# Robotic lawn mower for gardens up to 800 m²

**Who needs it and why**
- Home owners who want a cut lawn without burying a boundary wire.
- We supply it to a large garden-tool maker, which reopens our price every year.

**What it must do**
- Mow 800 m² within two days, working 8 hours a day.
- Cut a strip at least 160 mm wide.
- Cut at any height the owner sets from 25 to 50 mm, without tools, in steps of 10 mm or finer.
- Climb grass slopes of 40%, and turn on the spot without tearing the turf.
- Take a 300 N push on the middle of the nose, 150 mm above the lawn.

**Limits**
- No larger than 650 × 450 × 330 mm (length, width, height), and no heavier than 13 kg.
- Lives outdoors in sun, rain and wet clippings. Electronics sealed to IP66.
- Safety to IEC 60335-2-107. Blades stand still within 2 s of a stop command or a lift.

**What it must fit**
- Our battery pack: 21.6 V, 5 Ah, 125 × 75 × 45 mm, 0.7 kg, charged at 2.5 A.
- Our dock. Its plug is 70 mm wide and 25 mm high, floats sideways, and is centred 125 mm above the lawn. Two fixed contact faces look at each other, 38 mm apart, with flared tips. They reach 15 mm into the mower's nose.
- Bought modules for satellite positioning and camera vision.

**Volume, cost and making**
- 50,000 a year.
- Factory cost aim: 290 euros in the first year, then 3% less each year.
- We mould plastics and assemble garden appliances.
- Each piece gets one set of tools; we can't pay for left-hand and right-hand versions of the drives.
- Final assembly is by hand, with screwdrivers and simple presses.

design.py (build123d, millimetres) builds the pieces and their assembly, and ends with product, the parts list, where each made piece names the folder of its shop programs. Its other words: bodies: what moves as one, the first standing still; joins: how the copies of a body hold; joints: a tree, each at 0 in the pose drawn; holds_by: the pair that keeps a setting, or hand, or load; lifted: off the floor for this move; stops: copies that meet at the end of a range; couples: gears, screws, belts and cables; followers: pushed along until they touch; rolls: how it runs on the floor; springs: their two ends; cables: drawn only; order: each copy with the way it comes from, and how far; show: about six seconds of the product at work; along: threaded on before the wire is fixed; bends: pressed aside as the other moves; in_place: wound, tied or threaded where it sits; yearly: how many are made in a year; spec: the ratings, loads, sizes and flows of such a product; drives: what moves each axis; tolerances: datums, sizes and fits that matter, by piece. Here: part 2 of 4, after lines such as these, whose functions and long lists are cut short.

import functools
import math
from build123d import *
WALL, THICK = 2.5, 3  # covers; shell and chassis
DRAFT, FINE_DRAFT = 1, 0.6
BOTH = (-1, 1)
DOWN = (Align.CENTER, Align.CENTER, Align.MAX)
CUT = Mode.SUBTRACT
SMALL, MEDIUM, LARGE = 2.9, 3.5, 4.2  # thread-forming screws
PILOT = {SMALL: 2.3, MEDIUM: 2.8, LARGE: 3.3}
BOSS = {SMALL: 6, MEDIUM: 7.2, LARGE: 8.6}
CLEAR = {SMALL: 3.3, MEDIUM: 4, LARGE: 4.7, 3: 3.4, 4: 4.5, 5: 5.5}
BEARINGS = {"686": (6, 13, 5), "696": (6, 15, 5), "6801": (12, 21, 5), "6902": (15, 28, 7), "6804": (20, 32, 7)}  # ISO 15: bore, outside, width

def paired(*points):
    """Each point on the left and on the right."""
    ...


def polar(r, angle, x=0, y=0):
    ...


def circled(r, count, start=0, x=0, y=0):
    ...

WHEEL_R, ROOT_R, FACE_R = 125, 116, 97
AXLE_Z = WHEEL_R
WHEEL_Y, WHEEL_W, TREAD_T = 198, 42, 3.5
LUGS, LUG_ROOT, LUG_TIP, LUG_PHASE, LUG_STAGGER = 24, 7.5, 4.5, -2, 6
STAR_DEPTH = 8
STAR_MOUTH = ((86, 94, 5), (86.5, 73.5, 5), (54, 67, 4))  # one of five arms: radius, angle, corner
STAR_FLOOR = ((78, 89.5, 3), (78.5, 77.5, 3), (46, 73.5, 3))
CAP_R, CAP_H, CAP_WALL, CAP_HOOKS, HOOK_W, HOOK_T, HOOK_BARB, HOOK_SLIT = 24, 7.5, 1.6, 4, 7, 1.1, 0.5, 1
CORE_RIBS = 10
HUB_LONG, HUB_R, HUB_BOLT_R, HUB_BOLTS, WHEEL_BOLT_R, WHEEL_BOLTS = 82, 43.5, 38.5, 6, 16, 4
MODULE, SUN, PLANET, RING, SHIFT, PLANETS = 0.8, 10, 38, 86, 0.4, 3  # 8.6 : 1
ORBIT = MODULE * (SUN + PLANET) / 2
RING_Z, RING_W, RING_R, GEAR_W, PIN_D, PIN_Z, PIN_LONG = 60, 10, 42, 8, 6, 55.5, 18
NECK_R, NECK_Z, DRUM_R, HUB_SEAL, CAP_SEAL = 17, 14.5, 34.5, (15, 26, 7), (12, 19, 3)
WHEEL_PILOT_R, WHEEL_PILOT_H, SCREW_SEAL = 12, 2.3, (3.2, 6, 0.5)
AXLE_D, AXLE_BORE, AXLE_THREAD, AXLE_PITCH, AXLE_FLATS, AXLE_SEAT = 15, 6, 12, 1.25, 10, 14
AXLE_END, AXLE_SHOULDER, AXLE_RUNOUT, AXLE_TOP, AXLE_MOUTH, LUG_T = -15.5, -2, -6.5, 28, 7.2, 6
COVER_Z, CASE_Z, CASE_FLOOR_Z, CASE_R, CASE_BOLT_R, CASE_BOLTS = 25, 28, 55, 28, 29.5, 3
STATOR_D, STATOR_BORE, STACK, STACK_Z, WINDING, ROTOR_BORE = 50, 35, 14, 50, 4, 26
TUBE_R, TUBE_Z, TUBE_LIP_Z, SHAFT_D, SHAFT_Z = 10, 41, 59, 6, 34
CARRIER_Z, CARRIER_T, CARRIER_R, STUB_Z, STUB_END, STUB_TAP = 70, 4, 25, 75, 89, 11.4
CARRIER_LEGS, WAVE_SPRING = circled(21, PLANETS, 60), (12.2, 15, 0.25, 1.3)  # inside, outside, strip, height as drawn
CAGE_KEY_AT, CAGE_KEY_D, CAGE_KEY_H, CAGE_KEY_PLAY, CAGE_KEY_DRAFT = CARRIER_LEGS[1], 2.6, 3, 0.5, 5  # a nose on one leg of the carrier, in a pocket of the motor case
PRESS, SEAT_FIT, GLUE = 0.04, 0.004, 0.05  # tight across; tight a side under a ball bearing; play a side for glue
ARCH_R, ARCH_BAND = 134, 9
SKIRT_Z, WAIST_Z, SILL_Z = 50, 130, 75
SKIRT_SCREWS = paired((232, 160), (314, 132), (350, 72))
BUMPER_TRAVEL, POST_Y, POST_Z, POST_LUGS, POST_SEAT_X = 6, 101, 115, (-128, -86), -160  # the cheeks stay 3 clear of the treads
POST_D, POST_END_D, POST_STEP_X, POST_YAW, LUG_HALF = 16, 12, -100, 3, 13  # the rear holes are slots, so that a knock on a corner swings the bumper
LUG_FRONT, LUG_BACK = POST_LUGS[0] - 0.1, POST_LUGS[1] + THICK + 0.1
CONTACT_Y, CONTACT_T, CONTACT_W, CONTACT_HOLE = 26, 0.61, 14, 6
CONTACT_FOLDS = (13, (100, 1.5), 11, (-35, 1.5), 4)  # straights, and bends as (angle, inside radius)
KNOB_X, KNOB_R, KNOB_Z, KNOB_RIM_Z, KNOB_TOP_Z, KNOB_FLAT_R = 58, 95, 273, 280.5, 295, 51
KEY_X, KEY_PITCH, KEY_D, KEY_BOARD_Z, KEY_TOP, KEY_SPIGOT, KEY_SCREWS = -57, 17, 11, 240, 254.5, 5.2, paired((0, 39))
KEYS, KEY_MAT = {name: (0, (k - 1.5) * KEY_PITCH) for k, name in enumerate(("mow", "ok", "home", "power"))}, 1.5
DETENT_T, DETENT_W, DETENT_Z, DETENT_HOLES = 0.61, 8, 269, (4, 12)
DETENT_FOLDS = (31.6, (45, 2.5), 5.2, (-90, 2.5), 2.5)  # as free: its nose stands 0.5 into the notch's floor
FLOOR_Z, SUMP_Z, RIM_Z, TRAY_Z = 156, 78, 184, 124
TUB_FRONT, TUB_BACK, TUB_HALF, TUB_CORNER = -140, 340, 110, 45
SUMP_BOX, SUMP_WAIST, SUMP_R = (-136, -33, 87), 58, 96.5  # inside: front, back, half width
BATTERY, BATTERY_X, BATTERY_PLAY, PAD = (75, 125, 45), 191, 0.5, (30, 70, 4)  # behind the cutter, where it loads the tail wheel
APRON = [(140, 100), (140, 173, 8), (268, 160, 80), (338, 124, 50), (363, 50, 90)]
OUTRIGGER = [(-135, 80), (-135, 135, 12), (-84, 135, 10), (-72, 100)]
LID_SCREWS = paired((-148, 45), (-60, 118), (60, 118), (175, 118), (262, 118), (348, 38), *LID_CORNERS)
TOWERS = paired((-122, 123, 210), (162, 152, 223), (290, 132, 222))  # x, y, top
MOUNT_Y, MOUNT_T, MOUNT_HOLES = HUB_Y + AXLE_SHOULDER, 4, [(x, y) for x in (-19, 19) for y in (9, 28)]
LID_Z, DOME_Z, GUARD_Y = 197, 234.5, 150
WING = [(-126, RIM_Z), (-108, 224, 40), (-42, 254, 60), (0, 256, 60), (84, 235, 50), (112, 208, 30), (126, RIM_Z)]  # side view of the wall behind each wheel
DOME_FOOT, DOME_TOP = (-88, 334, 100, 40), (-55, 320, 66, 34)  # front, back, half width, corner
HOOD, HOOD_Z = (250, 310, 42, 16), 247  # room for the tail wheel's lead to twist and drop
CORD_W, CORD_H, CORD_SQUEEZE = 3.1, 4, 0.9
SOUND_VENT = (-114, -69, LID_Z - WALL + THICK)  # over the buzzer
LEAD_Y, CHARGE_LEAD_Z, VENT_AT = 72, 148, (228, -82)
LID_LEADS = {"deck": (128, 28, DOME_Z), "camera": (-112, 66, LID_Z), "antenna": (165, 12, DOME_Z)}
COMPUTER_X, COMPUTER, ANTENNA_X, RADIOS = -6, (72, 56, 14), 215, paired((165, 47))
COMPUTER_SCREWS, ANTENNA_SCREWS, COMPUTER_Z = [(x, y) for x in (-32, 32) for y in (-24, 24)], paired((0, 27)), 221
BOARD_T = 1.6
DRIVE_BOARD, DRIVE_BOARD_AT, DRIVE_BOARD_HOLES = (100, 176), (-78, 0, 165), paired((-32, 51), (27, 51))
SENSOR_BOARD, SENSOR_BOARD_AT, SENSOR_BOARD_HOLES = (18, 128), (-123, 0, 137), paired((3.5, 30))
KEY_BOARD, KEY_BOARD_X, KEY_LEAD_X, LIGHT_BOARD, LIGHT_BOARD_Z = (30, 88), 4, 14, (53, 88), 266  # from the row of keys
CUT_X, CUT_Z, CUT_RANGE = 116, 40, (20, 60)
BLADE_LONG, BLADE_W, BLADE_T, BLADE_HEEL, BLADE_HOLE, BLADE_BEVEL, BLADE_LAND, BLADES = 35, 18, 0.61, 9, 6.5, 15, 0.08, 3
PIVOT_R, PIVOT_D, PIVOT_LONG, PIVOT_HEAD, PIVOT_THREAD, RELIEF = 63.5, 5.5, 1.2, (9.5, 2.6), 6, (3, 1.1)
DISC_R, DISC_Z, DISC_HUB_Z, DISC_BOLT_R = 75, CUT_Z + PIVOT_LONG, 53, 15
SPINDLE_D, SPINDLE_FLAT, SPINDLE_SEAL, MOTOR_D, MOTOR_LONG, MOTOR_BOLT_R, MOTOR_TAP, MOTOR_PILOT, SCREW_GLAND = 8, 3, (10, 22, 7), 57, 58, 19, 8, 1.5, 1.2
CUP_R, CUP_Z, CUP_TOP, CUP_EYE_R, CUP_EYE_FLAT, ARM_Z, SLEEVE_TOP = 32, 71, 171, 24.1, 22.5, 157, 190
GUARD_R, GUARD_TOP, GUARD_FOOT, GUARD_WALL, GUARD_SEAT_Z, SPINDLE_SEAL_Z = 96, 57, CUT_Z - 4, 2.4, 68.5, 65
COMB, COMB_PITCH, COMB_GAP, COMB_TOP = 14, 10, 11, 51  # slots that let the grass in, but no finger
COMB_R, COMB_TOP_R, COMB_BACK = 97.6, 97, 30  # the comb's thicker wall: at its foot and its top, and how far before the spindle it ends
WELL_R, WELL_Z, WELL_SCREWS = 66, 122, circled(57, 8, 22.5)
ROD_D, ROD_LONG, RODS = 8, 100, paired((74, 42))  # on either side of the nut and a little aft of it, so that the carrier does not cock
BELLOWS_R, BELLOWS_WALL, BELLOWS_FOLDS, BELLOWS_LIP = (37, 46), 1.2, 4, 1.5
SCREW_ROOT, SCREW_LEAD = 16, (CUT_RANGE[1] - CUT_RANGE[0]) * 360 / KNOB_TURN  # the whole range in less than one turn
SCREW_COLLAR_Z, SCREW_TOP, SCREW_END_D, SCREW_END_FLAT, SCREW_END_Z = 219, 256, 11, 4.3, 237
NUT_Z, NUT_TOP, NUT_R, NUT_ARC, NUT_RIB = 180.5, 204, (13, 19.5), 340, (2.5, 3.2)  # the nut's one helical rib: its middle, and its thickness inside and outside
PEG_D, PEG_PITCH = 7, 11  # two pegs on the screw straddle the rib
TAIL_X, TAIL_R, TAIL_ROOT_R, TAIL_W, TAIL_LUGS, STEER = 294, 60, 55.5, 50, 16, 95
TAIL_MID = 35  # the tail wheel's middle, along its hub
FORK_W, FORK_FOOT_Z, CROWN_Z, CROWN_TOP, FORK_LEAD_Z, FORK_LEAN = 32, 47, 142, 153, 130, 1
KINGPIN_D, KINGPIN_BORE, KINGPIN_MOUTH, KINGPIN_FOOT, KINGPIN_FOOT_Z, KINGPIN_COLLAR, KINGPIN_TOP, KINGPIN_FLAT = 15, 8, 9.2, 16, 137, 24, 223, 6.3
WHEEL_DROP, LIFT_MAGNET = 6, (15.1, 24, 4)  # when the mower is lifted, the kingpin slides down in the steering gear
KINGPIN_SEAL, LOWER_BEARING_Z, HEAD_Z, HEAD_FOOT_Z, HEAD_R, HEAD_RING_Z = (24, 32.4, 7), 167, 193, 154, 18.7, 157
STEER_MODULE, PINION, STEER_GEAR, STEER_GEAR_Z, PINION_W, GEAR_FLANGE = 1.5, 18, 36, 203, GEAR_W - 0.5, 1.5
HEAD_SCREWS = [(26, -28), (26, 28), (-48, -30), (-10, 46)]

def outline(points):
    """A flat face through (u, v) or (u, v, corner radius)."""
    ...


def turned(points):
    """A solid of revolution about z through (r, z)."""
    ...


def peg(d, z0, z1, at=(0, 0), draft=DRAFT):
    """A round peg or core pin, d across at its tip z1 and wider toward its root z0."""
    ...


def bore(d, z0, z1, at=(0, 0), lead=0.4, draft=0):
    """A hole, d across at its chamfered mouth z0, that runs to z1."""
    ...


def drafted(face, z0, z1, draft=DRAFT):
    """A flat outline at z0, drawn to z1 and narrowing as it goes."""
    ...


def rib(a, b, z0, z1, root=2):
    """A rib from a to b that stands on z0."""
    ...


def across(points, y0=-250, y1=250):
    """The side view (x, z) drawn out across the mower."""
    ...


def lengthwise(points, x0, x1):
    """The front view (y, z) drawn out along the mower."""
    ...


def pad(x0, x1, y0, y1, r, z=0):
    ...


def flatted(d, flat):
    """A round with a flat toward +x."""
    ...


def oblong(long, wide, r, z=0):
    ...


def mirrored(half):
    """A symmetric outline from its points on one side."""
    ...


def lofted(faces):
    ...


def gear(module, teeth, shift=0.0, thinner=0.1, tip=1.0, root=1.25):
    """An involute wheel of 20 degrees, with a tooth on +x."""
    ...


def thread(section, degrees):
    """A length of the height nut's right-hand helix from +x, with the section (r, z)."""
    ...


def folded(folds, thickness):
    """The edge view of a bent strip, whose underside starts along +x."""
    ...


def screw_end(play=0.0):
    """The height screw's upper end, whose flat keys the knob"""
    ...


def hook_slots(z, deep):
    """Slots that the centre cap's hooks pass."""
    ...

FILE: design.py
def make_keypad():
    """A closed cap whose hem is stretched over the key board's edge, so that rain drips off below the board."""
    high, mat, (long, wide), hem = KEY_TOP - KEY_BOARD_Z - BOARD_T, KEY_MAT, KEY_BOARD, -BOARD_T - 1
    with BuildPart() as keypad:
        add(drafted(Pos(KEY_BOARD_X, 0) * oblong(long + 2 * mat, wide + 2 * mat, 3 + mat), hem, mat))
        add(drafted(Pos(KEY_LEAD_X, 0) * oblong(7, 22, 3), mat, mat + 2))  # over the lead's solder joints
        add([Solid.extrude(Pos(KEY_BOARD_X, 0) * oblong(long - 0.4, wide - 0.4, 2.8), (0, 0, hem)), drafted(Pos(KEY_LEAD_X, 0) * oblong(4, 19, 1.5), 0, 2)], mode=CUT)
        with Locations(*[(*p, mat) for p in KEY_SCREWS]):
            Hole(KEY_SPIGOT / 2 - 0.1, mat)
        with Locations(*KEYS.values()):
            add(turned([(0, 0), (KEY_D / 2 + 1.6, 0), (KEY_D / 2 + 1.5, mat + 1), (KEY_D / 2, 5.5), (KEY_D / 2 - 0.1, high, 1), (0, high)]))
            add(turned([(0, 0), (KEY_D / 2 + 0.7, 0), (KEY_D / 2 + 0.6, mat + 1), (KEY_D / 2 - 0.7, 5.2), (KEY_D / 2 - 0.8, 5.8), (2, 5.8), (1.8, 5.3), (0, 5.3)]), mode=CUT)
    return keypad.part


def make_detent_spring():
    with BuildPart() as spring:
        for face in folded(DETENT_FOLDS, DETENT_T):
            extrude(face, amount=DETENT_W / 2, both=True)
        with Locations(*[(x, 0, DETENT_T) for x in DETENT_HOLES]):
            Hole(3.1 / 2, DETENT_T)
    return spring.part


def make_charging_contact():
    with BuildPart() as contact:
        for face in folded(CONTACT_FOLDS, CONTACT_T):
            extrude(face, amount=CONTACT_W / 2, both=True)
        with Locations((CONTACT_HOLE, 0, CONTACT_T)):
            Hole(CLEAR[3] / 2, CONTACT_T)
    return contact.part


# ---------------------------------------------------------------- wheels


def lugs(count, root, tip, z0, z1, phase):
    """A row of tread lugs from the tread's middle z0 to its edge z1."""
    lug = drafted(outline([(root - 2, -LUG_ROOT / 2 - 0.7), (tip, -LUG_TIP / 2 - 0.3, 0.8), (tip, LUG_TIP / 2 + 0.3, 0.8), (root - 2, LUG_ROOT / 2 + 0.7)]), z0, z1)
    return [Rot(0, 0, phase + 360 * k / count) * lug for k in range(count)]


def make_tread():
    inner, middle = ROOT_R - TREAD_T, -WHEEL_W / 2
    with BuildPart() as tread:
        with BuildSketch(Plane.XZ):
            add(outline([(FACE_R + 0.3, 0), (ROOT_R, 0), (ROOT_R + 0.4, middle), (ROOT_R, -WHEEL_W), (inner + 0.4, -WHEEL_W), (inner, -THICK), (FACE_R + 0.3, -THICK)]))
        revolve(axis=Axis.Z)
        add(lugs(LUGS, ROOT_R, WHEEL_R, middle, -0.4, LUG_PHASE) + lugs(LUGS, ROOT_R, WHEEL_R, middle, 0.4 - WHEEL_W, LUG_PHASE + LUG_STAGGER))
    return tread.part


def make_wheel_core():
    rim, web, step, sleeve = ROOT_R - TREAD_T, -STAR_DEPTH - WALL, FACE_R - 3, HUB_R + 0.1
    with BuildPart() as core:
        with BuildSketch(Plane.XZ):
            add(outline([(WHEEL_PILOT_R, web), (step - 1, web, 1), (step, -THICK, 1), (rim, -THICK), (rim + 0.4, -WHEEL_W), (rim - WALL + 0.6, -WHEEL_W), (rim - WALL, -THICK - WALL, 1), (step + WALL - 0.2, -THICK - WALL),
                         (step + WALL - 1.2, web - WALL, 2), (sleeve + WALL + 0.3, web - WALL), (sleeve + WALL, web - 24), (sleeve + 0.3, web - 24), (sleeve, web - WALL), (WHEEL_PILOT_R, web - WALL)]))
        revolve(axis=Axis.Z)
        spoke = rib((sleeve + 1.2, 0), (rim - 1, 0), -THICK - 1, web - 22) & turned([(0, web - 1), (step + 0.2, web - 1), (step + 1.2, -THICK - 1), (rim, -THICK - 1), (rim, -WHEEL_W), (0, -WHEEL_W)])
        with PolarLocations(0, CORE_RIBS):
            add(spoke)
        with Locations((0, 0, web)):
            with PolarLocations(WHEEL_BOLT_R, WHEEL_BOLTS):
                Hole(CLEAR[4] / 2, WALL)
            with PolarLocations(CAP_R - 0.5, CAP_HOOKS, 45):  # room for the cap's hooks
                Box(5, HOOK_W + 2, WALL, align=DOWN, mode=CUT)
    return core.part


def star(arm, z, grow=0.0):
    """Five blunt arms, all swept the same way."""
    corners = [Vector(polar(r, a - 72 * k)) for k in range(5) for r, a, _ in arm]
    moved = []
    for k, p in enumerate(corners):
        a, b = (Vector(0, 0, 1).cross(leg.normalized()) for leg in (p - corners[k - 1], corners[(k + 1) % len(corners)] - p))
        q = p + (a + b) * (grow / (1 + a.dot(b)))
        moved.append((q.X, q.Y, arm[k % 3][2] + grow * (-1 if k % 3 == 2 else 1)))
    return Pos(0, 0, z) * outline(moved)


def make_wheel_face():
    with BuildPart() as face:
        with BuildSketch(Plane.XZ):
            add(outline([(0, 0), (FACE_R - 0.7, 0), (FACE_R, -0.7), (FACE_R, -THICK), (FACE_R - WALL, -THICK), (FACE_R - WALL - 0.1, -WALL), (0, -WALL)]))
        revolve(axis=Axis.Z)
        add(lofted([star(STAR_MOUTH, -WALL, 1.2), star(STAR_FLOOR, -STAR_DEPTH - WALL, 1.2)]))
        add(lofted([star(STAR_MOUTH, 0), star(STAR_FLOOR, -STAR_DEPTH)]), mode=CUT)
        with Locations((0, 0, -STAR_DEPTH)):
            Hole(CAP_SEAL[0] / 2 + 1, WALL)
            with PolarLocations(WHEEL_BOLT_R, WHEEL_BOLTS):
                Hole(CLEAR[4] / 2, WALL)
        add(hook_slots(-STAR_DEPTH, WALL), mode=CUT)
    return face.part


TAIL_RIM_R = TAIL_ROOT_R - TREAD_T


def make_tail_rim():
    outer, inner, web = TAIL_MID + TAIL_W / 2, TAIL_MID - TAIL_W / 2, HUB_LONG + THICK
    with BuildPart() as rim:
        with BuildSketch(Plane.XZ):
            add(outline([(WHEEL_PILOT_R, web), (HUB_R + 1.5, web, 4), (TAIL_RIM_R, outer + 1), (TAIL_RIM_R, outer), (TAIL_RIM_R + 0.5, inner), (TAIL_RIM_R - 2, inner), (TAIL_RIM_R - WALL, outer + 0.4), (HUB_R - 0.3, HUB_LONG, 1), (WHEEL_PILOT_R, HUB_LONG)]))
        revolve(axis=Axis.Z)
        with PolarLocations(0, HUB_BOLTS, 30):  # ribs that centre it on the hub
            add(rib((HUB_R, 0), (TAIL_RIM_R - 1, 0), HUB_LONG + 1, RING_Z - 4) & turned([(0, inner), (TAIL_RIM_R - 0.5, inner), (TAIL_RIM_R - 1, outer), (HUB_R + 0.5, HUB_LONG + 1), (0, HUB_LONG + 1)]))
        with Locations((0, 0, web)):
            with PolarLocations(WHEEL_BOLT_R, WHEEL_BOLTS):
                Hole(CLEAR[4] / 2, THICK)
    return rim.part


def make_tail_tyre():
    outer, inner = TAIL_MID + TAIL_W / 2, TAIL_MID - TAIL_W / 2
    with BuildPart() as tyre:
        with BuildSketch(Plane.XZ):
            Polygon((TAIL_RIM_R + 0.5, inner), (TAIL_ROOT_R, inner), (TAIL_ROOT_R + 0.5, TAIL_MID), (TAIL_ROOT_R, outer), (TAIL_RIM_R, outer), align=None)
        revolve(axis=Axis.Z)
        add(lugs(TAIL_LUGS, TAIL_ROOT_R + 0.5, TAIL_R, TAIL_MID, outer - 0.4, 0) + lugs(TAIL_LUGS, TAIL_ROOT_R + 0.5, TAIL_R, TAIL_MID, inner + 0.4, 180 / TAIL_LUGS))
    return tyre.part


# ---------------------------------------------------------------- the hub drive

HUB_AXLE_PROFILE = [(AXLE_THREAD / 2 - 1, AXLE_END), (AXLE_THREAD / 2, AXLE_END + 1), (AXLE_THREAD / 2, AXLE_SHOULDER), (AXLE_D / 2 - 0.5, AXLE_SHOULDER), (AXLE_D / 2, AXLE_SHOULDER + 1.4),
                    (AXLE_D / 2, NECK_Z), ((AXLE_SEAT + PRESS) / 2, NECK_Z), ((AXLE_SEAT + PRESS) / 2, AXLE_TOP - 1), (AXLE_SEAT / 2 - 0.4, AXLE_TOP)]


def make_hub_axle():
    """Hollow for the motor's lead; two flats take the torque."""
    with BuildPart() as axle:
        with BuildSketch(Plane.XZ):
            Polygon((AXLE_BORE / 2, AXLE_END), *HUB_AXLE_PROFILE, (AXLE_MOUTH / 2, AXLE_TOP), (AXLE_BORE / 2, AXLE_TOP - (AXLE_MOUTH - AXLE_BORE) * math.sqrt(3) / 2), align=None)
        revolve(axis=Axis.Z)
        with Locations(*[(side * AXLE_FLATS, 0, AXLE_SHOULDER) for side in BOTH]):
            Box(AXLE_FLATS, AXLE_D, AXLE_SHOULDER - AXLE_END, align=DOWN, mode=CUT)
    return axle.part


COVER_R, SPIGOT_R = CASE_BOLT_R + 4.3, STATOR_D / 2 - 0.01
SPIGOT = [(SPIGOT_R - 0.4, CASE_Z + 1.5), (SPIGOT_R, CASE_Z + 1.1), (SPIGOT_R, CASE_Z)]


def make_motor_cover():
    """Carries the motor, and through it the wheel's load, on a long ribbed boss round the axle."""
    nose, boss, shoulder = AXLE_D / 2 + 2, AXLE_SEAT / 2 + 4.2, NECK_Z + 1.7
    with BuildPart() as cover:
        with BuildSketch(Plane.XZ):
            add(outline([(AXLE_SEAT / 2 + 0.3, NECK_Z), (nose, NECK_Z), (boss, shoulder), (boss + 0.4, COVER_Z, 1), (COVER_R, COVER_Z), (COVER_R, CASE_Z), *SPIGOT[::-1],
                         (SPIGOT_R - 1.8, CASE_Z + 1.5), (SPIGOT_R - 2.4, CASE_Z), (AXLE_SEAT / 2, AXLE_TOP), (AXLE_SEAT / 2, NECK_Z + 0.3)]))
        revolve(axis=Axis.Z)
        with PolarLocations(0, 2 * CASE_BOLTS, 30):
            add(drafted(outline([(boss - 1.5, -1.6), (COVER_R, -1.6), (COVER_R, 1.6), (boss - 1.5, 1.6)]), COVER_Z + 0.5, shoulder, 2) & turned([(0, shoulder + 0.5), (boss + 2, shoulder + 0.5), (COVER_R - 1, COVER_Z + 0.5), (0, COVER_Z + 0.5)]))
        with Locations(Location((0, 0, COVER_Z), (180, 0, 0))):
            with PolarLocations(CASE_BOLT_R, CASE_BOLTS, 60):
                CounterSinkHole(CLEAR[3] / 2, 6.8 / 2, THICK, 90)
    return cover.part


CASE_BORE = [(STATOR_D / 2 + 0.42, CASE_Z), (STATOR_D / 2 + 0.02, CASE_Z + 0.4), (STATOR_D / 2 + 0.02, STACK_Z), (STATOR_D / 2 - 0.8, STACK_Z)]
ROTOR_SEAT_R, SUN_SEAT_R = BEARINGS["696"][1] / 2 - SEAT_FIT, BEARINGS["686"][1] / 2 + 0.012  # the sun's bearing slides in on its shaft, with retaining compound
TUBE_BORE = [(ROTOR_SEAT_R + 0.3, TUBE_Z), (ROTOR_SEAT_R, TUBE_Z + 0.3), (ROTOR_SEAT_R, TUBE_Z + BEARINGS["696"][2]), (SUN_SEAT_R, TUBE_Z + BEARINGS["696"][2]),
             (SUN_SEAT_R, TUBE_LIP_Z), (5.5, TUBE_LIP_Z), (5.5, RING_Z)]


def make_motor_case():
    """Holds the stator, both rotor bearings and the planets' pins, whose holes are reamed in line with the carrier's."""
    with BuildPart() as case:
        with BuildSketch(Plane.XZ):
            add(outline([*CASE_BORE, (STATOR_D / 2 - 1, CASE_FLOOR_Z, 0.8), (TUBE_R + 0.3, CASE_FLOOR_Z, 1), (TUBE_R - 0.3, TUBE_Z), *TUBE_BORE, (CASE_R - 0.6, RING_Z, 1.5), (CASE_R, CASE_Z)]))
        revolve(axis=Axis.Z)
        with PolarLocations(0, CASE_BOLTS, 60):
            add(peg(6.4, CASE_Z, CASE_Z + 15, (CASE_BOLT_R, 0)))
        with Locations(Location((0, 0, CASE_Z), (180, 0, 0))):
            with PolarLocations(CASE_BOLT_R, CASE_BOLTS, 60):
                Hole(3 / 2, 8)
                Hole(2.5 / 2, 11)
        with Locations((0, 0, RING_Z)):
            with PolarLocations(ORBIT, PLANETS):
                Hole((PIN_D - 0.02) / 2, RING_Z - CASE_FLOOR_Z + 1)
        add(peg(CAGE_KEY_D + 2 * CAGE_KEY_PLAY, RING_Z, RING_Z - CAGE_KEY_H - CAGE_KEY_PLAY, CAGE_KEY_AT, CAGE_KEY_DRAFT), mode=CUT)
    return case.part


ROTOR_HUB_BORE = SHAFT_D - 0.02
ROTOR_HUB_OUTSIDE = [(ROTOR_BORE / 2 - 0.5, SHAFT_Z), (ROTOR_BORE / 2 - 0.02, SHAFT_Z + 0.5), (ROTOR_BORE / 2 - 0.02, STACK_Z + 2), (ROTOR_BORE / 2 + 1.5, STACK_Z + 2), (ROTOR_BORE / 2 + 1.5, STACK_Z + 3.5)]


def make_rotor_hub():
    with BuildPart() as hub:
        with BuildSketch(Plane.XZ):
            Polygon((ROTOR_HUB_BORE / 2, SHAFT_Z), *ROTOR_HUB_OUTSIDE, (TUBE_R + 1.2, STACK_Z + 3.5), (TUBE_R + 0.7, TUBE_Z - 1.5), (4.4, TUBE_Z - 1.5), (4.2, TUBE_Z), (ROTOR_HUB_BORE / 2, TUBE_Z), align=None)
        revolve(axis=Axis.Z)
    return hub.part


SUN_R, SUN_END = MODULE * (SUN / 2 + 1 + SHIFT), CARRIER_Z - 0.6
SUN_PROFILE = [(SHAFT_D / 2 - 0.3, SHAFT_Z), (SHAFT_D / 2 + SEAT_FIT, SHAFT_Z + 0.6), (SHAFT_D / 2 + SEAT_FIT, TUBE_LIP_Z), (3.9, TUBE_LIP_Z), (3.9, TUBE_LIP_Z + 0.7), (SUN_R, RING_Z + 0.6), (SUN_R, SUN_END - 0.4), (SUN_R - 0.4, SUN_END)]


def make_sun_shaft():
    with BuildPart() as shaft:
        with BuildSketch(Plane.XZ):
            Polygon((0, SHAFT_Z), *SUN_PROFILE, (0, SUN_END), align=None)
        revolve(axis=Axis.Z)
        with BuildSketch(Plane.XY.offset(TUBE_LIP_Z)):
            Circle(SUN_R + 1)
            add(gear(MODULE, SUN, SHIFT, 0.05, 1.1), mode=CUT)
        extrude(amount=SUN_END - TUBE_LIP_Z, mode=CUT)
    return shaft.part


def make_planet():
    hub, eye = RING_W - 0.6, PIN_D / 2 + 0.1
    with BuildPart() as planet:
        extrude(gear(MODULE, PLANET, -SHIFT, 0.1), amount=GEAR_W / 2, both=True)
        for side in BOTH:
            add(turned([(5.6, side * GEAR_W / 2), (11.6, side * GEAR_W / 2), (11.4, side * 1.4, 0.6), (5.8, side * 1.4, 0.6)]), mode=CUT)
        Cylinder(5.2, hub)
        add(turned([(0, -hub / 2), (eye + 0.3, -hub / 2), (eye, 0.9 - hub / 2), (eye, hub / 2 - 0.9), (eye + 0.3, hub / 2), (0, hub / 2)]), mode=CUT)
    return planet.part


def ring_teeth():
    return gear(MODULE, RING, -SHIFT, -0.08, 1.25, 1.0)


def make_ring_gear():
    with BuildPart() as ring_gear:
        with BuildSketch(Plane.XY.offset(RING_Z)):
            Circle(RING_R - 0.05)
            add(ring_teeth(), mode=CUT)
            with PolarLocations(HUB_BOLT_R, HUB_BOLTS):
                Circle(CLEAR[3] / 2, mode=CUT)
        extrude(amount=RING_W)
    return ring_gear.part


def make_hub_band():
    """Stretched over the ring gear and squeezed between the lips of drum and cap; it seals both joints."""
    with BuildPart() as band:
        with BuildSketch(Plane.XZ):
            with Locations((RING_R - 0.05, RING_Z + RING_W / 2)):
                Rectangle(HUB_R - RING_R - 0.05, RING_W - 2.1, align=(Align.MIN, Align.CENTER))
        revolve(axis=Axis.Z)
    return band.part


STUB_R = BEARINGS["6801"][0] / 2 - 0.005  # the outer wheel bearing floats on it, against a wave spring
STUB_PROFILE = [(STUB_R, CARRIER_Z + CARRIER_T), (STUB_R, STUB_END - 0.8), (STUB_R - 0.5, STUB_END)]


def make_planet_carrier():
    """Closes the planets' cage and carries the outer wheel bearing. Three legs stop it on the motor case; a nose on one lets it seat only as the two were reamed."""
    with BuildPart() as carrier:
        with BuildSketch(Plane.XZ):
            Polygon((0, CARRIER_Z), (CARRIER_R, CARRIER_Z), (CARRIER_R - 0.1, CARRIER_Z + CARRIER_T), *STUB_PROFILE, (0, STUB_END), align=None)
        revolve(axis=Axis.Z)
        add([peg(5.6, CARRIER_Z, RING_Z, p, 2) for p in CARRIER_LEGS])
        add(peg(CAGE_KEY_D, RING_Z, RING_Z - CAGE_KEY_H, CAGE_KEY_AT, CAGE_KEY_DRAFT))
        with Locations((0, 0, CARRIER_Z + CARRIER_T)):
            with PolarLocations(ORBIT, PLANETS):
                Hole((PIN_D - 0.02) / 2, CARRIER_T)
        with Locations((0, 0, STUB_END)):
            Hole(5 / 2, STUB_TAP)
            Hole(4.2 / 2, STUB_TAP + 1.4)
    return carrier.part


DRUM_SEAT = [(HUB_R, RING_Z + 1.5), (RING_R + 0.3, RING_Z + 1.5), (RING_R, RING_Z + 1.2), (RING_R, RING_Z), (DRUM_R + 0.9, RING_Z)]
DRUM_SEAT_R, CAP_SEAT_R = (BEARINGS[code][1] / 2 - SEAT_FIT for code in ("6902", "6801"))
DRUM_BORE = [(DRUM_SEAT_R + 0.3, NECK_Z), (DRUM_SEAT_R, NECK_Z - 0.3), (DRUM_SEAT_R, NECK_Z - BEARINGS["6902"][2]), (HUB_SEAL[1] / 2, NECK_Z - BEARINGS["6902"][2]), (HUB_SEAL[1] / 2, 0)]


def make_hub_drum():
    flange = RING_Z - 6
    with BuildPart() as drum:
        with BuildSketch(Plane.XZ):
            add(outline([*DRUM_BORE, (NECK_R - 0.3, 0), (NECK_R + 0.2, NECK_Z - THICK, 2), (DRUM_R + WALL, NECK_Z - THICK, 3.5), (DRUM_R + WALL + 0.8, flange, 1), (HUB_R - 0.2, flange, 1), *DRUM_SEAT, (DRUM_R, NECK_Z, 1)]))
        revolve(axis=Axis.Z)
        with PolarLocations(0, HUB_BOLTS, 30):
            add(drafted(outline([(NECK_R - 1, -1.4), (DRUM_R, -1.4), (DRUM_R, 1.4), (NECK_R - 1, 1.4)]), NECK_Z - THICK + 0.5, 3, 2) & turned([(0, 3), (NECK_R, 3), (DRUM_R - 1, NECK_Z - THICK + 0.5), (0, NECK_Z - THICK + 0.5)]))
        add([peg(5.6, flange + 1, flange - 6, p, 1.5) for p in circled(HUB_BOLT_R, HUB_BOLTS)])
        with Locations((0, 0, RING_Z)):
            with PolarLocations(HUB_BOLT_R, HUB_BOLTS):
                Hole(3 / 2, 7)
                Hole(2.5 / 2, 9)
    return drum.part


CAP_SEAT = [(RING_R - 6.4, RING_Z + RING_W), (RING_R, RING_Z + RING_W), (RING_R, RING_Z + RING_W - 1.2), (RING_R + 0.3, RING_Z + RING_W - 1.5), (HUB_R, RING_Z + RING_W - 1.5)]
CAP_BORE = [(CAP_SEAL[1] / 2, HUB_LONG + WHEEL_PILOT_H), (CAP_SEAL[1] / 2, STUB_Z + BEARINGS["6801"][2]), (CAP_SEAT_R, STUB_Z + BEARINGS["6801"][2]), (CAP_SEAT_R, STUB_Z + 0.3), (CAP_SEAT_R + 0.3, STUB_Z)]


def make_hub_cap():
    """The hub's outer half, to which the wheel is screwed. Its spigot centres the wheel and holds a lip seal."""
    with BuildPart() as cap:
        with BuildSketch(Plane.XZ):
            add(outline([*CAP_BORE, (29, STUB_Z, 2), *CAP_SEAT, (HUB_R - 0.2, STUB_Z, 0.8), (35.4, STUB_Z), (31, STUB_Z + THICK, 2), (13.8, STUB_Z + THICK), (13.5, HUB_LONG),
                         (WHEEL_PILOT_R - 0.1, HUB_LONG), (WHEEL_PILOT_R - 0.2, HUB_LONG + WHEEL_PILOT_H - 0.4), (WHEEL_PILOT_R - 0.6, HUB_LONG + WHEEL_PILOT_H)]))
        revolve(axis=Axis.Z)
        add([peg(8, STUB_Z + 1, HUB_LONG, p, 3) for p in circled(WHEEL_BOLT_R, WHEEL_BOLTS)])
        with Locations((0, 0, HUB_LONG)):
            with PolarLocations(WHEEL_BOLT_R, WHEEL_BOLTS):
                Hole(4 / 2, HUB_LONG - STUB_Z)
            with PolarLocations(HUB_BOLT_R, HUB_BOLTS):
                Hole(CLEAR[3] / 2, HUB_LONG - RING_Z)
    return cap.part


def dropout(y0, y1):
    """A slot, open below, that takes the axle's flats; the axle lies along y."""
    with BuildPart() as slot:
        with BuildSketch(Plane.XZ.offset(-y0)):
            Circle(AXLE_THREAD / 2 + 0.05)
            Rectangle(AXLE_FLATS + 0.2, AXLE_THREAD + 1, mode=Mode.INTERSECT)
            Polygon((-AXLE_FLATS / 2 - 0.1, 0), (-AXLE_FLATS / 2 - 0.3, -20), (AXLE_FLATS / 2 + 0.3, -20), (AXLE_FLATS / 2 + 0.1, 0), align=None)
        extrude(amount=y0 - y1)
    return slot.part


MOUNT_HALF, MILLED_Z = 13, 11  # the lugs are milled to size up to this height over the axle


def mount_lug(section):
    top = FLOOR_Z - AXLE_Z - 1
    return across([(-MOUNT_HALF - 1, top), (MOUNT_HALF + 1, top), (MOUNT_HALF - 1, -12, 4), (1 - MOUNT_HALF, -12, 4)], -5, 15) & lengthwise(section, -20, 20)


def make_axle_mount():
    """Its origin is on the axle, at the axle's shoulder; y runs inboard."""
    top, half = FLOOR_Z - AXLE_Z, MOUNT_HALF
    with BuildPart() as mount:
        add(drafted(outline([(-25, -1, 4), (25, -1, 4), (25, 34, 4), (8, 34, 2), (8, 20, 5), (-8, 20, 5), (-8, 34, 2), (-25, 34, 4)]), top, top - MOUNT_T, 2))
        add(mount_lug([(-0.7, top - 1), (-0.5, MILLED_Z), (0, MILLED_Z), (0, -13), (LUG_T, -13), (LUG_T, MILLED_Z), (LUG_T + 0.5, MILLED_Z), (LUG_T + 0.7, top - 1)]))
        for side in BOTH:  # gussets
            add(rib((side * (half - 1), 1), (side * (half - 1), 34), top - 1, 0, 3) & lengthwise([(1, top), (33, top), (33, top - MOUNT_T), (LUG_T, MILLED_Z + 0.5), (1, MILLED_Z + 0.5)], -20, 20))
        add(dropout(-1, LUG_T + 1), mode=CUT)
        add([peg(CLEAR[LARGE], top - MOUNT_T, top, p, 2) for p in MOUNT_HOLES], mode=CUT)
    return mount.part


# ---------------------------------------------------------------- chassis


def tub_outline(grow=0.0):
    """The outside of the sealed wall."""
    return pad(TUB_FRONT - grow, TUB_BACK + grow, -TUB_HALF - grow, TUB_HALF + grow, TUB_CORNER + grow)

def sump(grow, z0, rise):
    """The tub's deep part: a tray under the boards, a waist between the axle mounts, and a drum round the cutter well."""
    front, back, half = SUMP_BOX
    plans = [outline(mirrored([(front - grow, half + grow, 25 + grow), (back + grow, half + grow, 8 + grow)])), pad(back - 10, CUT_X - 40, -SUMP_WAIST - grow, SUMP_WAIST + grow, 2)]
    return [*(drafted(plan, z0, TRAY_Z + rise) for plan in plans), drafted(Pos(CUT_X, 0) * Face(Wire.make_circle(SUMP_R + grow)), z0, SUMP_Z + rise)]


def post_holes(x0):
    """For the bumper's posts: a round hole in each front lug, and a slot in the one behind it."""
    slot = oblong(POST_END_D + 0.3 + POST_YAW, POST_END_D + 0.3, POST_END_D / 2 + 0.1, x0)
    return [Plane.YZ * Pos(side * POST_Y, POST_Z) * hole for side in BOTH for hole in (peg(POST_D + 0.5, x0, POST_LUGS[0] + THICK + 2, draft=0), Solid.extrude(slot, (0, 0, LUG_BACK + 2 - x0)))]


MOUNT_SCREWS = [(x, side * (MOUNT_Y - y)) for x, y in MOUNT_HOLES for side in BOTH]
WELL_BOSSES = [(CUT_X + x, y) for x, y in WELL_SCREWS]
HEAD_BOSSES = [(TAIL_X + x, y) for x, y in HEAD_SCREWS]
DRIVE_BOARD_SCREWS = [(DRIVE_BOARD_AT[0] + x, y) for x, y in DRIVE_BOARD_HOLES]
SENSOR_BOARD_SCREWS = [(SENSOR_BOARD_AT[0] + x, y) for x, y in SENSOR_BOARD_HOLES]
LOW_STOP_Z, HIGH_STOP_Z = ARM_Z + CUT_RANGE[0] - CUT_Z, SLEEVE_TOP + CUT_RANGE[1] - CUT_Z


def toward_wall(x, y):
    """The point of the sealed wall that is nearest to a lid screw."""
    inner = Vector(max(min(x, TUB_BACK - TUB_CORNER), TUB_FRONT + TUB_CORNER), max(min(y, TUB_HALF - TUB_CORNER), TUB_CORNER - TUB_HALF))
    return tuple(inner + (Vector(x, y) - inner).normalized() * (TUB_CORNER - 1))[:2]


def lid_ears():
    """An ear round each lid screw, square to the sealed wall."""
    return [Pos(x, y) * Rot(0, 0, math.degrees(math.atan2(ty - y, tx - x))) * oblong(16, 12, 5) for x, y in LID_SCREWS for tx, ty in [toward_wall(x, y)]]


def make_tub():
    floor, bed, tray, well = FLOOR_Z + THICK, SUMP_Z + THICK, TRAY_Z + THICK, WELL_Z + THICK
    cutter, kingpin, screw = (CUT_X, 0), (TAIL_X, 0), (KNOB_X, 0)
    front, back, flank = (v + side * BATTERY_PLAY for v, side in ((BATTERY_X - BATTERY[0] / 2, -1), (BATTERY_X + BATTERY[0] / 2, 1), (BATTERY[1] / 2, 1)))
    apron = outline(mirrored(APRON))
    with BuildPart() as tub:
        with BuildSketch(Plane.XY.offset(FLOOR_Z)):
            add([tub_outline(1), apron, *(outline([(x, side * y, *r) for x, y, *r in OUTRIGGER]) for side in BOTH)])
            add(lid_ears())
        extrude(amount=THICK)
        add([drafted(tub_outline(0.3), floor, RIM_Z, FINE_DRAFT), *sump(THICK, FLOOR_Z, 0)])
        add([drafted(tub_outline(0.3 - THICK), RIM_Z, floor, FINE_DRAFT), *sump(0, floor, THICK)], mode=CUT)
        add(peg(2 * (WELL_R + THICK), bed, well, cutter))  # the cutter well, open below
        add(peg(2 * WELL_R, SUMP_Z, WELL_Z, cutter), mode=CUT)
        ribs = [rib(polar(WELL_R + 1.5, a, *cutter), polar(SUMP_R + 0.8, a, *cutter), bed, WELL_Z - 4, 2.2) for a in (0, 90, -90, 130, -130, 165, -165)]
        ribs += [rib((SUMP_BOX[1] - 6, y), (CUT_X - math.sqrt((SUMP_R + 1) ** 2 - y * y), y), tray, tray + 14, 2.2) for y in (-24, 24)]
        for side in BOTH:  # the battery lies on two ribs and the floor, inside a fence
            y = side * 40
            ribs += [rib((front - 8, y), (CUT_X + math.sqrt((SUMP_R + 2) ** 2 - y * y), y), bed, floor, 3.3).cut(peg(2 * WELL_R + THICK, SUMP_Z, WELL_Z + 1, cutter)), rib((front - 7.1, y), (front, y), floor, floor + 12, 1.6)]
            ribs += [rib((back - 30, side * (flank + 1)), (back - 4, side * (flank + 1)), floor, floor + 12), rib((back + 1, side * 24), (back + 1, side * 56), floor, floor + 12)]
        ribs += [rib(p, toward_wall(*p), floor, RIM_Z - 5) for p in [(x + (tx - x) * 0.3, y + (ty - y) * 0.3) for x, y in LID_SCREWS for tx, ty in [toward_wall(x, y)]]]
        ribs += [rib((x, side * (TUB_HALF - 1)), (x, side * y), floor, floor + 12) for x, y in ((146, 168), (205, 162), (248, 158)) for side in BOTH]
        ribs += [rib((x, side * (TUB_HALF - 2)), (x, side * (SUMP_WAIST + 1)), floor, floor + 9) for x in (-10, 10) for side in BOTH]
        lugs = [drafted(pad(x - 0.5, x + THICK + 0.5, *sorted((side * (SUMP_BOX[2] - 7), side * (POST_Y + LUG_HALF))), 0.5), FLOOR_Z, POST_Z - LUG_HALF, FINE_DRAFT).cut(sump(1, floor, THICK - 1)[0]) for x in POST_LUGS for side in BOTH]
        ribs += [rib((OUTRIGGER[1][0] + 9, side * (OUTRIGGER[1][1] - 2.6)), (POST_STEP_X - 9, side * (OUTRIGGER[1][1] - 2.6)), FLOOR_Z, SUMP_Z + 4, 3.2) for side in BOTH]  # mud guards for the bumper's springs
        lugs += [rib((POST_LUGS[0], y), (POST_LUGS[1] + THICK, y), FLOOR_Z, POST_Z - LUG_HALF + 0.5, 2.8) for _, y in paired((0, POST_Y + LUG_HALF - 1.7))]  # a web and the tray's wall box each pair in against a knock
        add([*ribs, *lugs])
        bosses = [peg(BOSS[MEDIUM], floor, RIM_Z, p, FINE_DRAFT) for p in LID_SCREWS] + [peg(BOSS[MEDIUM], well, WELL_Z + 12, p) for p in WELL_BOSSES]
        bosses += [peg(BOSS[LARGE], floor, FLOOR_Z + 16, p) for p in MOUNT_SCREWS] + [peg(BOSS[LARGE], floor, HEAD_Z, p) for p in HEAD_BOSSES] + [peg(BOSS[LARGE], FLOOR_Z, WAIST_Z + THICK, p) for p in SKIRT_SCREWS]
        bosses += [peg(BOSS[SMALL], tray, DRIVE_BOARD_AT[2], p) for p in DRIVE_BOARD_SCREWS] + [peg(BOSS[SMALL], tray, SENSOR_BOARD_AT[2], p) for p in SENSOR_BOARD_SCREWS]
        bosses += [peg(15, floor, z, (x, y)) for x, y, z in TOWERS] + [peg(ROD_D + 5, well, LOW_STOP_Z, p) for p in RODS] + [peg(SCREW_ROOT + 5, well, well + 9, screw), peg(2 * HEAD_R + 9, FLOOR_Z, HEAD_FOOT_Z, kingpin)]
        add(bosses)
        holes = [bore(PILOT[MEDIUM], RIM_Z, floor, p) for p in LID_SCREWS] + [bore(PILOT[MEDIUM], WELL_Z, WELL_Z + 10, p) for p in WELL_BOSSES]
        holes += [bore(PILOT[LARGE], FLOOR_Z, FLOOR_Z + 13.5, p) for p in MOUNT_SCREWS] + [bore(PILOT[LARGE], WAIST_Z + THICK, FLOOR_Z, p) for p in SKIRT_SCREWS]
        holes += [s for p in HEAD_BOSSES for s in (bore(PILOT[LARGE], HEAD_Z, HEAD_Z - 15, p), peg(4.4, FLOOR_Z, HEAD_Z - 17.5, p))]
        holes += [s for p in DRIVE_BOARD_SCREWS for s in (bore(PILOT[SMALL], DRIVE_BOARD_AT[2], DRIVE_BOARD_AT[2] - 12, p), peg(2.8, TRAY_Z, DRIVE_BOARD_AT[2] - 14, p))]
        holes += [bore(PILOT[SMALL], SENSOR_BOARD_AT[2], tray, p) for p in SENSOR_BOARD_SCREWS]
        holes += [s for x, y, z in TOWERS for s in (peg(10, FLOOR_Z, z - THICK, (x, y)), peg(CLEAR[LARGE], z - THICK, z, (x, y), 0))]
        holes += [bore(ROD_D - 0.05, LOW_STOP_Z, well, p) for p in RODS] + [bore(SCREW_ROOT + 0.4, well + 9, well, screw), peg(2 * CUP_R + 4, WELL_Z, well, cutter, 0)]
        holes += [peg(2 * HEAD_R + 0.6, HEAD_FOOT_Z, floor, kingpin, 0), bore(2 * HEAD_R + 4, floor, HEAD_RING_Z - 1.2, kingpin), peg(12, FLOOR_Z, floor, VENT_AT, 0)]
        holes += [peg(8, FLOOR_Z, floor, (0, side * LEAD_Y), 0) for side in BOTH]
        holes += [*post_holes(POST_LUGS[0] - 2), Plane.YZ * peg(8, TUB_FRONT - 2, SUMP_BOX[0] + 2, (0, CHARGE_LEAD_Z), 0)]
        add(holes, mode=CUT)
    return tub.part


def dome(depth=0.0):
    foot, top = (pad(front + 1.4 * depth, back - 1.2 * depth, 1.4 * depth - half, half - 1.4 * depth, r - depth, z) for (front, back, half, r), z in ((DOME_FOOT, LID_Z - 0.4 * depth - 1), (DOME_TOP, DOME_Z - depth)))
    return lofted([foot, top])


def hood(depth=0.0):
    front, back, half, r = HOOD
    return drafted(pad(front + depth, back - depth, depth - half, half - depth, r - depth), DOME_Z - 0.5 - depth, HOOD_Z - depth, 15)


def make_lid():
    """Closes the tub on the seal; its wings keep clippings off the wheel arches."""
    groove, ceiling, under, rod_top = RIM_Z + CORD_H - CORD_SQUEEZE, DOME_Z - WALL, COMPUTER_Z, WELL_Z + THICK + ROD_LONG + 0.8
    screw, computer, antenna = (KNOB_X, 0), [(COMPUTER_X + x, y) for x, y in COMPUTER_SCREWS], [(ANTENNA_X + x, y) for x, y in ANTENNA_SCREWS]
    guard = across(WING, GUARD_Y - 5, GUARD_Y + 5) & rib((-ARCH_R, GUARD_Y), (ARCH_R, GUARD_Y), RIM_Z + 1, AXLE_Z + ARCH_R, 3.2)
    with BuildPart() as lid:
        with BuildSketch(Plane.XY.offset(RIM_Z)):
            add([outline([(-80, side * (TUB_HALF - 2)), (WING[0][0] - 4, side * (GUARD_Y + 2), 1), (WING[-1][0] + 4, side * (GUARD_Y + 2), 1), (80, side * (TUB_HALF - 2))]) for side in BOTH])
            add(lid_ears())
        extrude(amount=THICK)
        add([drafted(tub_outline(3), RIM_Z, groove + WALL), drafted(tub_outline(3), RIM_Z, RIM_Z - 3), drafted(tub_outline(-3), groove, LID_Z, 3), dome(), hood(), guard, mirror(guard, Plane.XZ, Mode.PRIVATE)])
        add([drafted(tub_outline(-5.4), RIM_Z - 3, LID_Z - WALL, 1.5), dome(WALL), hood(WALL + 0.6), drafted(pad(DOME_FOOT[0] + 3.5, DOME_FOOT[1] - 3, 3.5 - DOME_FOOT[2], DOME_FOOT[2] - 3.5, DOME_FOOT[3] - WALL), LID_Z - 2, LID_Z - WALL - 0.01, 0.01)], mode=CUT)
        add(drafted(tub_outline(0.9), RIM_Z - 3, groove).cut(drafted(tub_outline(-3.4), groove, RIM_Z - 3)), mode=CUT)
        add([rib((KNOB_X, -DOME_FOOT[2]), (KNOB_X, DOME_FOOT[2]), ceiling + 0.5, NUT_TOP + CUT_RANGE[1] - CUT_Z + 1) & dome(1), peg(20, LID_Z - 1, SOUND_VENT[2], SOUND_VENT[:2])])  # the rib takes the height screw's thrust
        add([rib((x, -PAD[1] / 2), (x, PAD[1] / 2), ceiling + 0.5, FLOOR_Z + THICK + BATTERY[2] + 0.75 * PAD[2], 2.2) for x in (BATTERY_X - 10, BATTERY_X + 10)])  # these hold the battery down through its pad
        add(peg(12, LID_Z - WALL, SOUND_VENT[2], SOUND_VENT[:2], 0), mode=CUT)
        add([peg(ROD_D + 4.6, ceiling, HIGH_STOP_Z, p, FINE_DRAFT) for p in RODS] + [peg(SCREW_ROOT + 5.4, ceiling, SCREW_COLLAR_Z + THICK + 0.3, screw)] + [peg(BOSS[SMALL], ceiling, under, p) for p in computer] + [peg(BOSS[SMALL], ceiling, DOME_Z - 11, p) for p in antenna])
        add([s for p in RODS for s in (bore(ROD_D + 0.45, HIGH_STOP_Z, rod_top, p, 0.7, FINE_DRAFT), peg(ROD_D, DOME_Z, rod_top + WALL, p))] + [bore(SCREW_ROOT + 0.3, SCREW_COLLAR_Z + THICK + 0.3, DOME_Z, screw, 0.8)], mode=CUT)
        add([bore(PILOT[SMALL], under, ceiling, p) for p in computer] + [bore(PILOT[SMALL], DOME_Z, DOME_Z - 9, p) for p in antenna], mode=CUT)
        with Locations(*LID_LEADS.values()):
            Hole(8 / 2, WALL)
        with Locations(*[(*p, RIM_Z + THICK) for p in LID_SCREWS]):
            Hole(CLEAR[MEDIUM] / 2, THICK)
    return lid.part


def make_lid_seal():
    with BuildPart() as seal:
        with BuildSketch():
            add(tub_outline(CORD_W / 2 - 1.25))
            add(tub_outline(-CORD_W / 2 - 1.25), mode=CUT)
        extrude(amount=CORD_H)
        fillet(seal.edges().group_by(Axis.Z)[0] + seal.edges().group_by(Axis.Z)[-1], 1.2)
    return seal.part


def make_battery_pad():
    with BuildPart() as foam:
        with BuildSketch():
            RectangleRounded(*PAD[:2], 4)
        extrude(amount=PAD[2])
    return foam.part


# ---------------------------------------------------------------- cutter and its height


SCREW_FOOT_Z, GLAND_Z, SCREW_HOLE = WELL_Z + THICK, 228, 18.5


def screw_core():
    return turned([(0, SCREW_FOOT_Z), (6.4, SCREW_FOOT_Z), (5.4, SCREW_COLLAR_Z + THICK), (4.5, GLAND_Z - 2), (4.3, SCREW_END_Z - 3), (3.5, SCREW_END_Z - 2.2), (0, SCREW_END_Z - 2.2)])


def make_height_screw():
    """Its thread is cut down to two pegs, one over and one under the nut's rib."""
    root, tip = SCREW_ROOT / 2, NUT_R[1] - 1
    pegs = [Pos(0, 0, NUT_Z + side * PEG_PITCH / 2) * Rot(-90, 0, 0) for side in BOTH]
    with BuildPart() as screw:
        with BuildSketch(Plane.XZ):
            Polygon((0, SCREW_FOOT_Z), (root - 0.6, SCREW_FOOT_Z), (root, SCREW_FOOT_Z + 0.6), (root, SCREW_COLLAR_Z), (root + 2.5, SCREW_COLLAR_Z + 0.1), (root + 2.5, SCREW_COLLAR_Z + THICK), (root, SCREW_COLLAR_Z + THICK),
                    (root, GLAND_Z - 1.4), (root - 1.5, GLAND_Z - 1.4), (root - 1.5, GLAND_Z + 1.4), (root, GLAND_Z + 1.4), (root, SCREW_END_Z - 0.8), (root - 0.8, SCREW_END_Z), (0, SCREW_END_Z), align=None)
        revolve(axis=Axis.Z)
        add([screw_end(), *(place * peg(PEG_D, root - 2, tip, draft=FINE_DRAFT) for place in pegs)])
        add([screw_core(), bore(PILOT[LARGE] + 0.1, SCREW_TOP, SCREW_TOP - SCREW_HOLE, draft=FINE_DRAFT), *(place * peg(2.4, tip, root + 0.5) for place in pegs)], mode=CUT)
    return screw.part


NUT_AT = (KNOB_X - CUT_X, 0)


def nut_room(side):
    """The room over (1) or under (-1) the nut's rib, with draft away from it."""
    (inner, outer), (thin, thick), tall = NUT_R, NUT_RIB, SCREW_LEAD + 3
    section = [(inner - 0.5, side * thin / 2), (outer, side * thick / 2), (outer + tall * math.tan(math.radians(FINE_DRAFT)), side * tall), (inner - 0.5, side * tall)]
    return Pos(*NUT_AT, NUT_Z - SCREW_LEAD * NUT_ARC / 720) * Rot(0, 0, 90 - NUT_ARC / 2) * thread(section, NUT_ARC)


def make_motor_carrier():
    """A cup for the cutter motor, with a nut of one steep turn and two guide sleeves."""
    rods, top, gap = [(x - CUT_X, y) for x, y in RODS], ARM_Z + THICK, 360 - NUT_ARC + 1
    between_ends = Solid.revolve(Plane.XZ * outline([(NUT_R[0] - 1, ARM_Z - 1), (NUT_R[1] - 0.3, ARM_Z - 1), (NUT_R[1] + 0.3, NUT_TOP + 1), (NUT_R[0] - 1, NUT_TOP + 1)]), gap, Axis.Z)
    with BuildPart() as carrier:
        with BuildSketch(Plane.XY.offset(ARM_Z)):
            with Locations(NUT_AT):
                Circle(NUT_R[1] + 5)
            with Locations(*rods):
                Circle(ROD_D / 2 + 4.5)
            Circle(CUP_R + 3)
            make_hull()
        extrude(amount=THICK)
        add([peg(2 * CUP_R, ARM_Z, CUP_Z, draft=FINE_DRAFT), peg(2 * NUT_R[1] + 5.4, top, NUT_TOP, NUT_AT, FINE_DRAFT), *(peg(ROD_D + 5, top, SLEEVE_TOP, p) for p in rods)])
        add([rib(NUT_AT, p, top, CUP_TOP - 1) for p in rods] + [rib(NUT_AT, (0, 0), top, CUP_TOP - 1)] + [rib(p, (0, 0), top, CUP_TOP - 1) for p in rods] + [peg(2 * CUP_R + 1.6, top, CUP_TOP)])
        add([peg(2 * (CUP_R - WALL), CUP_TOP + 1, CUP_Z + THICK, draft=FINE_DRAFT), *(bore(ROD_D + 0.2, ARM_Z, SLEEVE_TOP, p, 0.6) for p in rods)], mode=CUT)
        add([peg(2 * NUT_R[0], NUT_TOP + 1, ARM_Z - 1, NUT_AT, FINE_DRAFT), Pos(*NUT_AT) * Rot(0, 0, -90 - gap / 2) * between_ends], mode=CUT)
        for side in BOTH:
            add(nut_room(side), mode=CUT)
        extrude(Pos(0, 0, CUP_Z) * Rot(0, 0, 180) * flatted(2 * CUP_EYE_R, CUP_EYE_FLAT), amount=THICK, mode=CUT)  # the guard's boss comes through; the flat takes the motor's torque
    return carrier.part


LIP_GAP = BELLOWS_LIP - 0.35  # both lips are squeezed by a quarter


def bead(r):
    """A clamp ring's sealing bead, so narrow that the ring does not bow."""
    return [(r + 0.9, -BELLOWS_LIP), (r + 0.5, -LIP_GAP), (r - 0.5, -LIP_GAP), (r - 0.9, -BELLOWS_LIP)]


def make_bellows():
    low, high, (small, large), t = CUP_Z - BELLOWS_LIP, WELL_Z, BELLOWS_R, BELLOWS_WALL
    start, end = CUP_Z + 2, WELL_Z - 4
    folds = [((small, large)[k % 2], start + (end - start) * k / (2 * BELLOWS_FOLDS)) for k in range(2 * BELLOWS_FOLDS + 1)]
    wide = t / math.sin(math.atan2((end - start) / (2 * BELLOWS_FOLDS), large - small))
    with BuildPart() as bellows:
        with BuildSketch(Plane.XZ):
            add(outline([(25, low), (small, low, 1), *((r, z, 1.2 if r == large else 0.4) for r, z in folds), (large - 1, high - BELLOWS_LIP), (large + 6, high - BELLOWS_LIP), (large + 6, high), (large - 1 - wide, high),
                         *((r - wide, z, 0.4 if r == large else 1.2) for r, z in folds[::-1]), (small - wide, CUP_Z), (25, CUP_Z)]))
        revolve(axis=Axis.Z)
    return bellows.part


def make_upper_clamp_ring():
    """Presses the bellows to the roof of the well; z = 0 is the roof."""
    inner = BELLOWS_R[1] + 1
    with BuildPart() as clamp:
        with BuildSketch(Plane.XZ):
            Polygon((inner, -LIP_GAP - THICK), (inner + 15, -LIP_GAP - THICK), (inner + 15.2, 0), (inner + 5.8, 0), (inner + 5.7, -BELLOWS_LIP), *bead(inner + 3.4), (inner, -BELLOWS_LIP), align=None)
        revolve(axis=Axis.Z)
        with Locations(*WELL_SCREWS):
            Hole(CLEAR[MEDIUM] / 2, LIP_GAP + THICK)
    return clamp.part


def comb_slots():
    slot = drafted(pad(GUARD_R - 9, GUARD_R + 3, -COMB_GAP / 2, COMB_GAP / 2, 0.5), GUARD_FOOT, COMB_TOP, 3)
    return [Rot(0, 0, 180 + (k - (COMB - 1) / 2) * COMB_PITCH) * slot for k in range(COMB)]


def make_blade_guard():
    """Rides with the carrier and reaches below the blades at every height. Screwed to the motor's face, it is also its heat sink, and it presses the bellows to the cup."""
    face, lip, seal, t = CUP_Z + THICK, CUP_Z - BELLOWS_LIP, SPINDLE_SEAL[1] / 2, GUARD_WALL
    with BuildPart() as guard:
        with BuildSketch(Plane.XZ):
            add(outline([(seal + 0.4, face), (CUP_EYE_R - 0.6, face), (CUP_EYE_R - 0.2, face - 0.6), (CUP_EYE_R - 0.1, lip), *((r, CUP_Z + z) for r, z in bead(26.4)[::-1]), (36, lip, 4), (WELL_R - 6, GUARD_TOP, 4), (GUARD_R - 2, GUARD_TOP, 4),
                         (GUARD_R, GUARD_FOOT), (GUARD_R - t, GUARD_FOOT), (GUARD_R - 2 - t, GUARD_TOP - t, 1.6), (WELL_R - 6.6, GUARD_TOP - t, 6), (35.4, lip - t, 1.6), (25.5, lip - t), (23.5, GUARD_SEAT_Z),
                         (seal + 3.3, GUARD_SEAT_Z, 0.8), (seal + 3, SPINDLE_SEAL_Z - 1.5), (SPINDLE_SEAL[0] / 2 + 1.2, SPINDLE_SEAL_Z - 1.5), (SPINDLE_SEAL[0] / 2 + 1, SPINDLE_SEAL_Z), (seal, SPINDLE_SEAL_Z), (seal, face - 0.4)]))
        revolve(axis=Axis.Z)
        comb = turned([(GUARD_R - 1, GUARD_FOOT), (COMB_R, GUARD_FOOT), (COMB_TOP_R, GUARD_TOP, 4), (GUARD_R - 7, GUARD_TOP), (GUARD_R - 3, GUARD_TOP - t)])
        add(comb & across([(-COMB_R - 1, GUARD_FOOT), (-COMB_BACK, GUARD_FOOT), (-COMB_BACK - 1, GUARD_TOP), (-COMB_R - 1, GUARD_TOP)]))  # the comb meets the stones that pass under the bumper
        add(across([(0.1 - CUP_EYE_FLAT, lip), (0.3 - CUP_EYE_FLAT, face), (-CUP_EYE_R, face), (-CUP_EYE_R, lip)], -9, 9), mode=CUT)
        add([s for p in circled(MOTOR_BOLT_R, 3) for s in (peg(CLEAR[4], GUARD_SEAT_Z, face, p, 3), peg(7.4, face, face - SCREW_GLAND, p, 3))], mode=CUT)  # an O-ring round each screw
        add(comb_slots(), mode=CUT)
    return guard.part


DISC_HUB_H, DISC_FLANGE, DISC_SPIGOT = 9.5, 5, 2.5
SPINDLE_END = DISC_HUB_Z - DISC_SPIGOT + 0.5


def make_disc_hub():
    """Keyed by the spindle's flat, and drawn against its shoulder by a screw in its end."""
    with BuildPart() as hub:
        with BuildSketch(Plane.XZ):
            add(outline([(0, -DISC_SPIGOT), (7.8, -DISC_SPIGOT), (7.9, 0), (20.5, 0), (20.5, 2), (20.3, DISC_FLANGE, 1), (8.2, DISC_FLANGE), (8, DISC_HUB_H, 0.5), (0, DISC_HUB_H)]))
        revolve(axis=Axis.Z)
        extrude(Pos(0, 0, -DISC_SPIGOT) * flatted(SPINDLE_D + 0.02, SPINDLE_FLAT + 0.01), amount=DISC_SPIGOT + DISC_HUB_H, mode=CUT)
        with Locations((0, 0, DISC_FLANGE)):
            with PolarLocations(DISC_BOLT_R, 3, 60):
                Hole(4 / 2, DISC_FLANGE)
    return hub.part


def make_blade_disc():
    with BuildPart() as disc:
        with BuildSketch(Plane.XZ):
            add(outline([(8, DISC_HUB_Z - THICK), (24, DISC_HUB_Z - THICK, 4), (46, DISC_Z, 12), (DISC_R, DISC_Z), (DISC_R - 0.2, DISC_Z + 6), (DISC_R - 2.2, DISC_Z + 6), (DISC_R - 2.4, DISC_Z + THICK, 1),
                         (46.6, DISC_Z + THICK, 9), (24.6, DISC_HUB_Z, 7), (8, DISC_HUB_Z)]))
        revolve(axis=Axis.Z)
        add([peg(10.5, DISC_Z + 1, DISC_Z + 9, p) for p in circled(PIVOT_R, BLADES)] + [rib(polar(36, a), polar(DISC_R - 1, a), DISC_Z + 2, DISC_Z + 5.9) & turned([(0, 60), (0, DISC_HUB_Z - 1), (24, DISC_HUB_Z - 1), (46, DISC_Z + 2), (DISC_R, DISC_Z + 2), (DISC_R, 60)]) for a in range(0, 360, 60)])
        add([bore(5, DISC_Z, DISC_Z + 7.2, p, 0.2) for p in circled(PIVOT_R, BLADES)], mode=CUT)
        with Locations((0, 0, DISC_HUB_Z)):
            with PolarLocations(DISC_BOLT_R, 3, 60):
                Hole(CLEAR[4] / 2, THICK)
    return disc.part


def make_blade():
    """Two-edged, so that it cuts both ways round."""
    land, half = BLADE_LAND, BLADE_W / 2
    run = (BLADE_T - land) / math.tan(math.radians(BLADE_BEVEL))
    with BuildPart() as blade:
        with BuildSketch(Plane.YZ.offset(-BLADE_HEEL)):
            Polygon((-half, 0), (half, 0), (half, land), (half - run, BLADE_T), (run - half, BLADE_T), (-half, land), align=None)
        extrude(amount=BLADE_LONG)
        with Locations((0, 0, BLADE_T)):
            Hole(BLADE_HOLE / 2, BLADE_T)
    return blade.part


def make_blade_screw():
    """A shoulder screw; z = 0 is under its head."""
    d, high = PIVOT_HEAD
    with BuildPart() as screw:
        with BuildSketch(Plane.XZ):
            Polygon((0, high), (d / 2 - 1.2, high), (d / 2, high - 1.2), (d / 2, 0), (PIVOT_D / 2, 0), (PIVOT_D / 2, -PIVOT_LONG),
                    (RELIEF[0] / 2, -PIVOT_LONG), (RELIEF[0] / 2, -PIVOT_LONG - RELIEF[1]), (2, -PIVOT_LONG - RELIEF[1]), (2, -PIVOT_LONG - PIVOT_THREAD), (0, -PIVOT_LONG - PIVOT_THREAD), align=None)
        revolve(axis=Axis.Z)
        with BuildSketch(Plane.XY.offset(high)):
            RegularPolygon(3 / 2, 6, major_radius=False)
        extrude(amount=-2, mode=CUT)
    return screw.part


# ---------------------------------------------------------------- steering; z is the height over the lawn

UPPER_BEARING_Z = HEAD_Z + THICK - BEARINGS["6804"][2]
CLIP_Z, FORK_SET_Z, FOOT_FLAT, KEYED_Z = STEER_GEAR_Z + GEAR_W + WHEEL_DROP, (CROWN_Z + CROWN_TOP) / 2, KINGPIN_FOOT / 2 - 1, STEER_GEAR_Z - 2
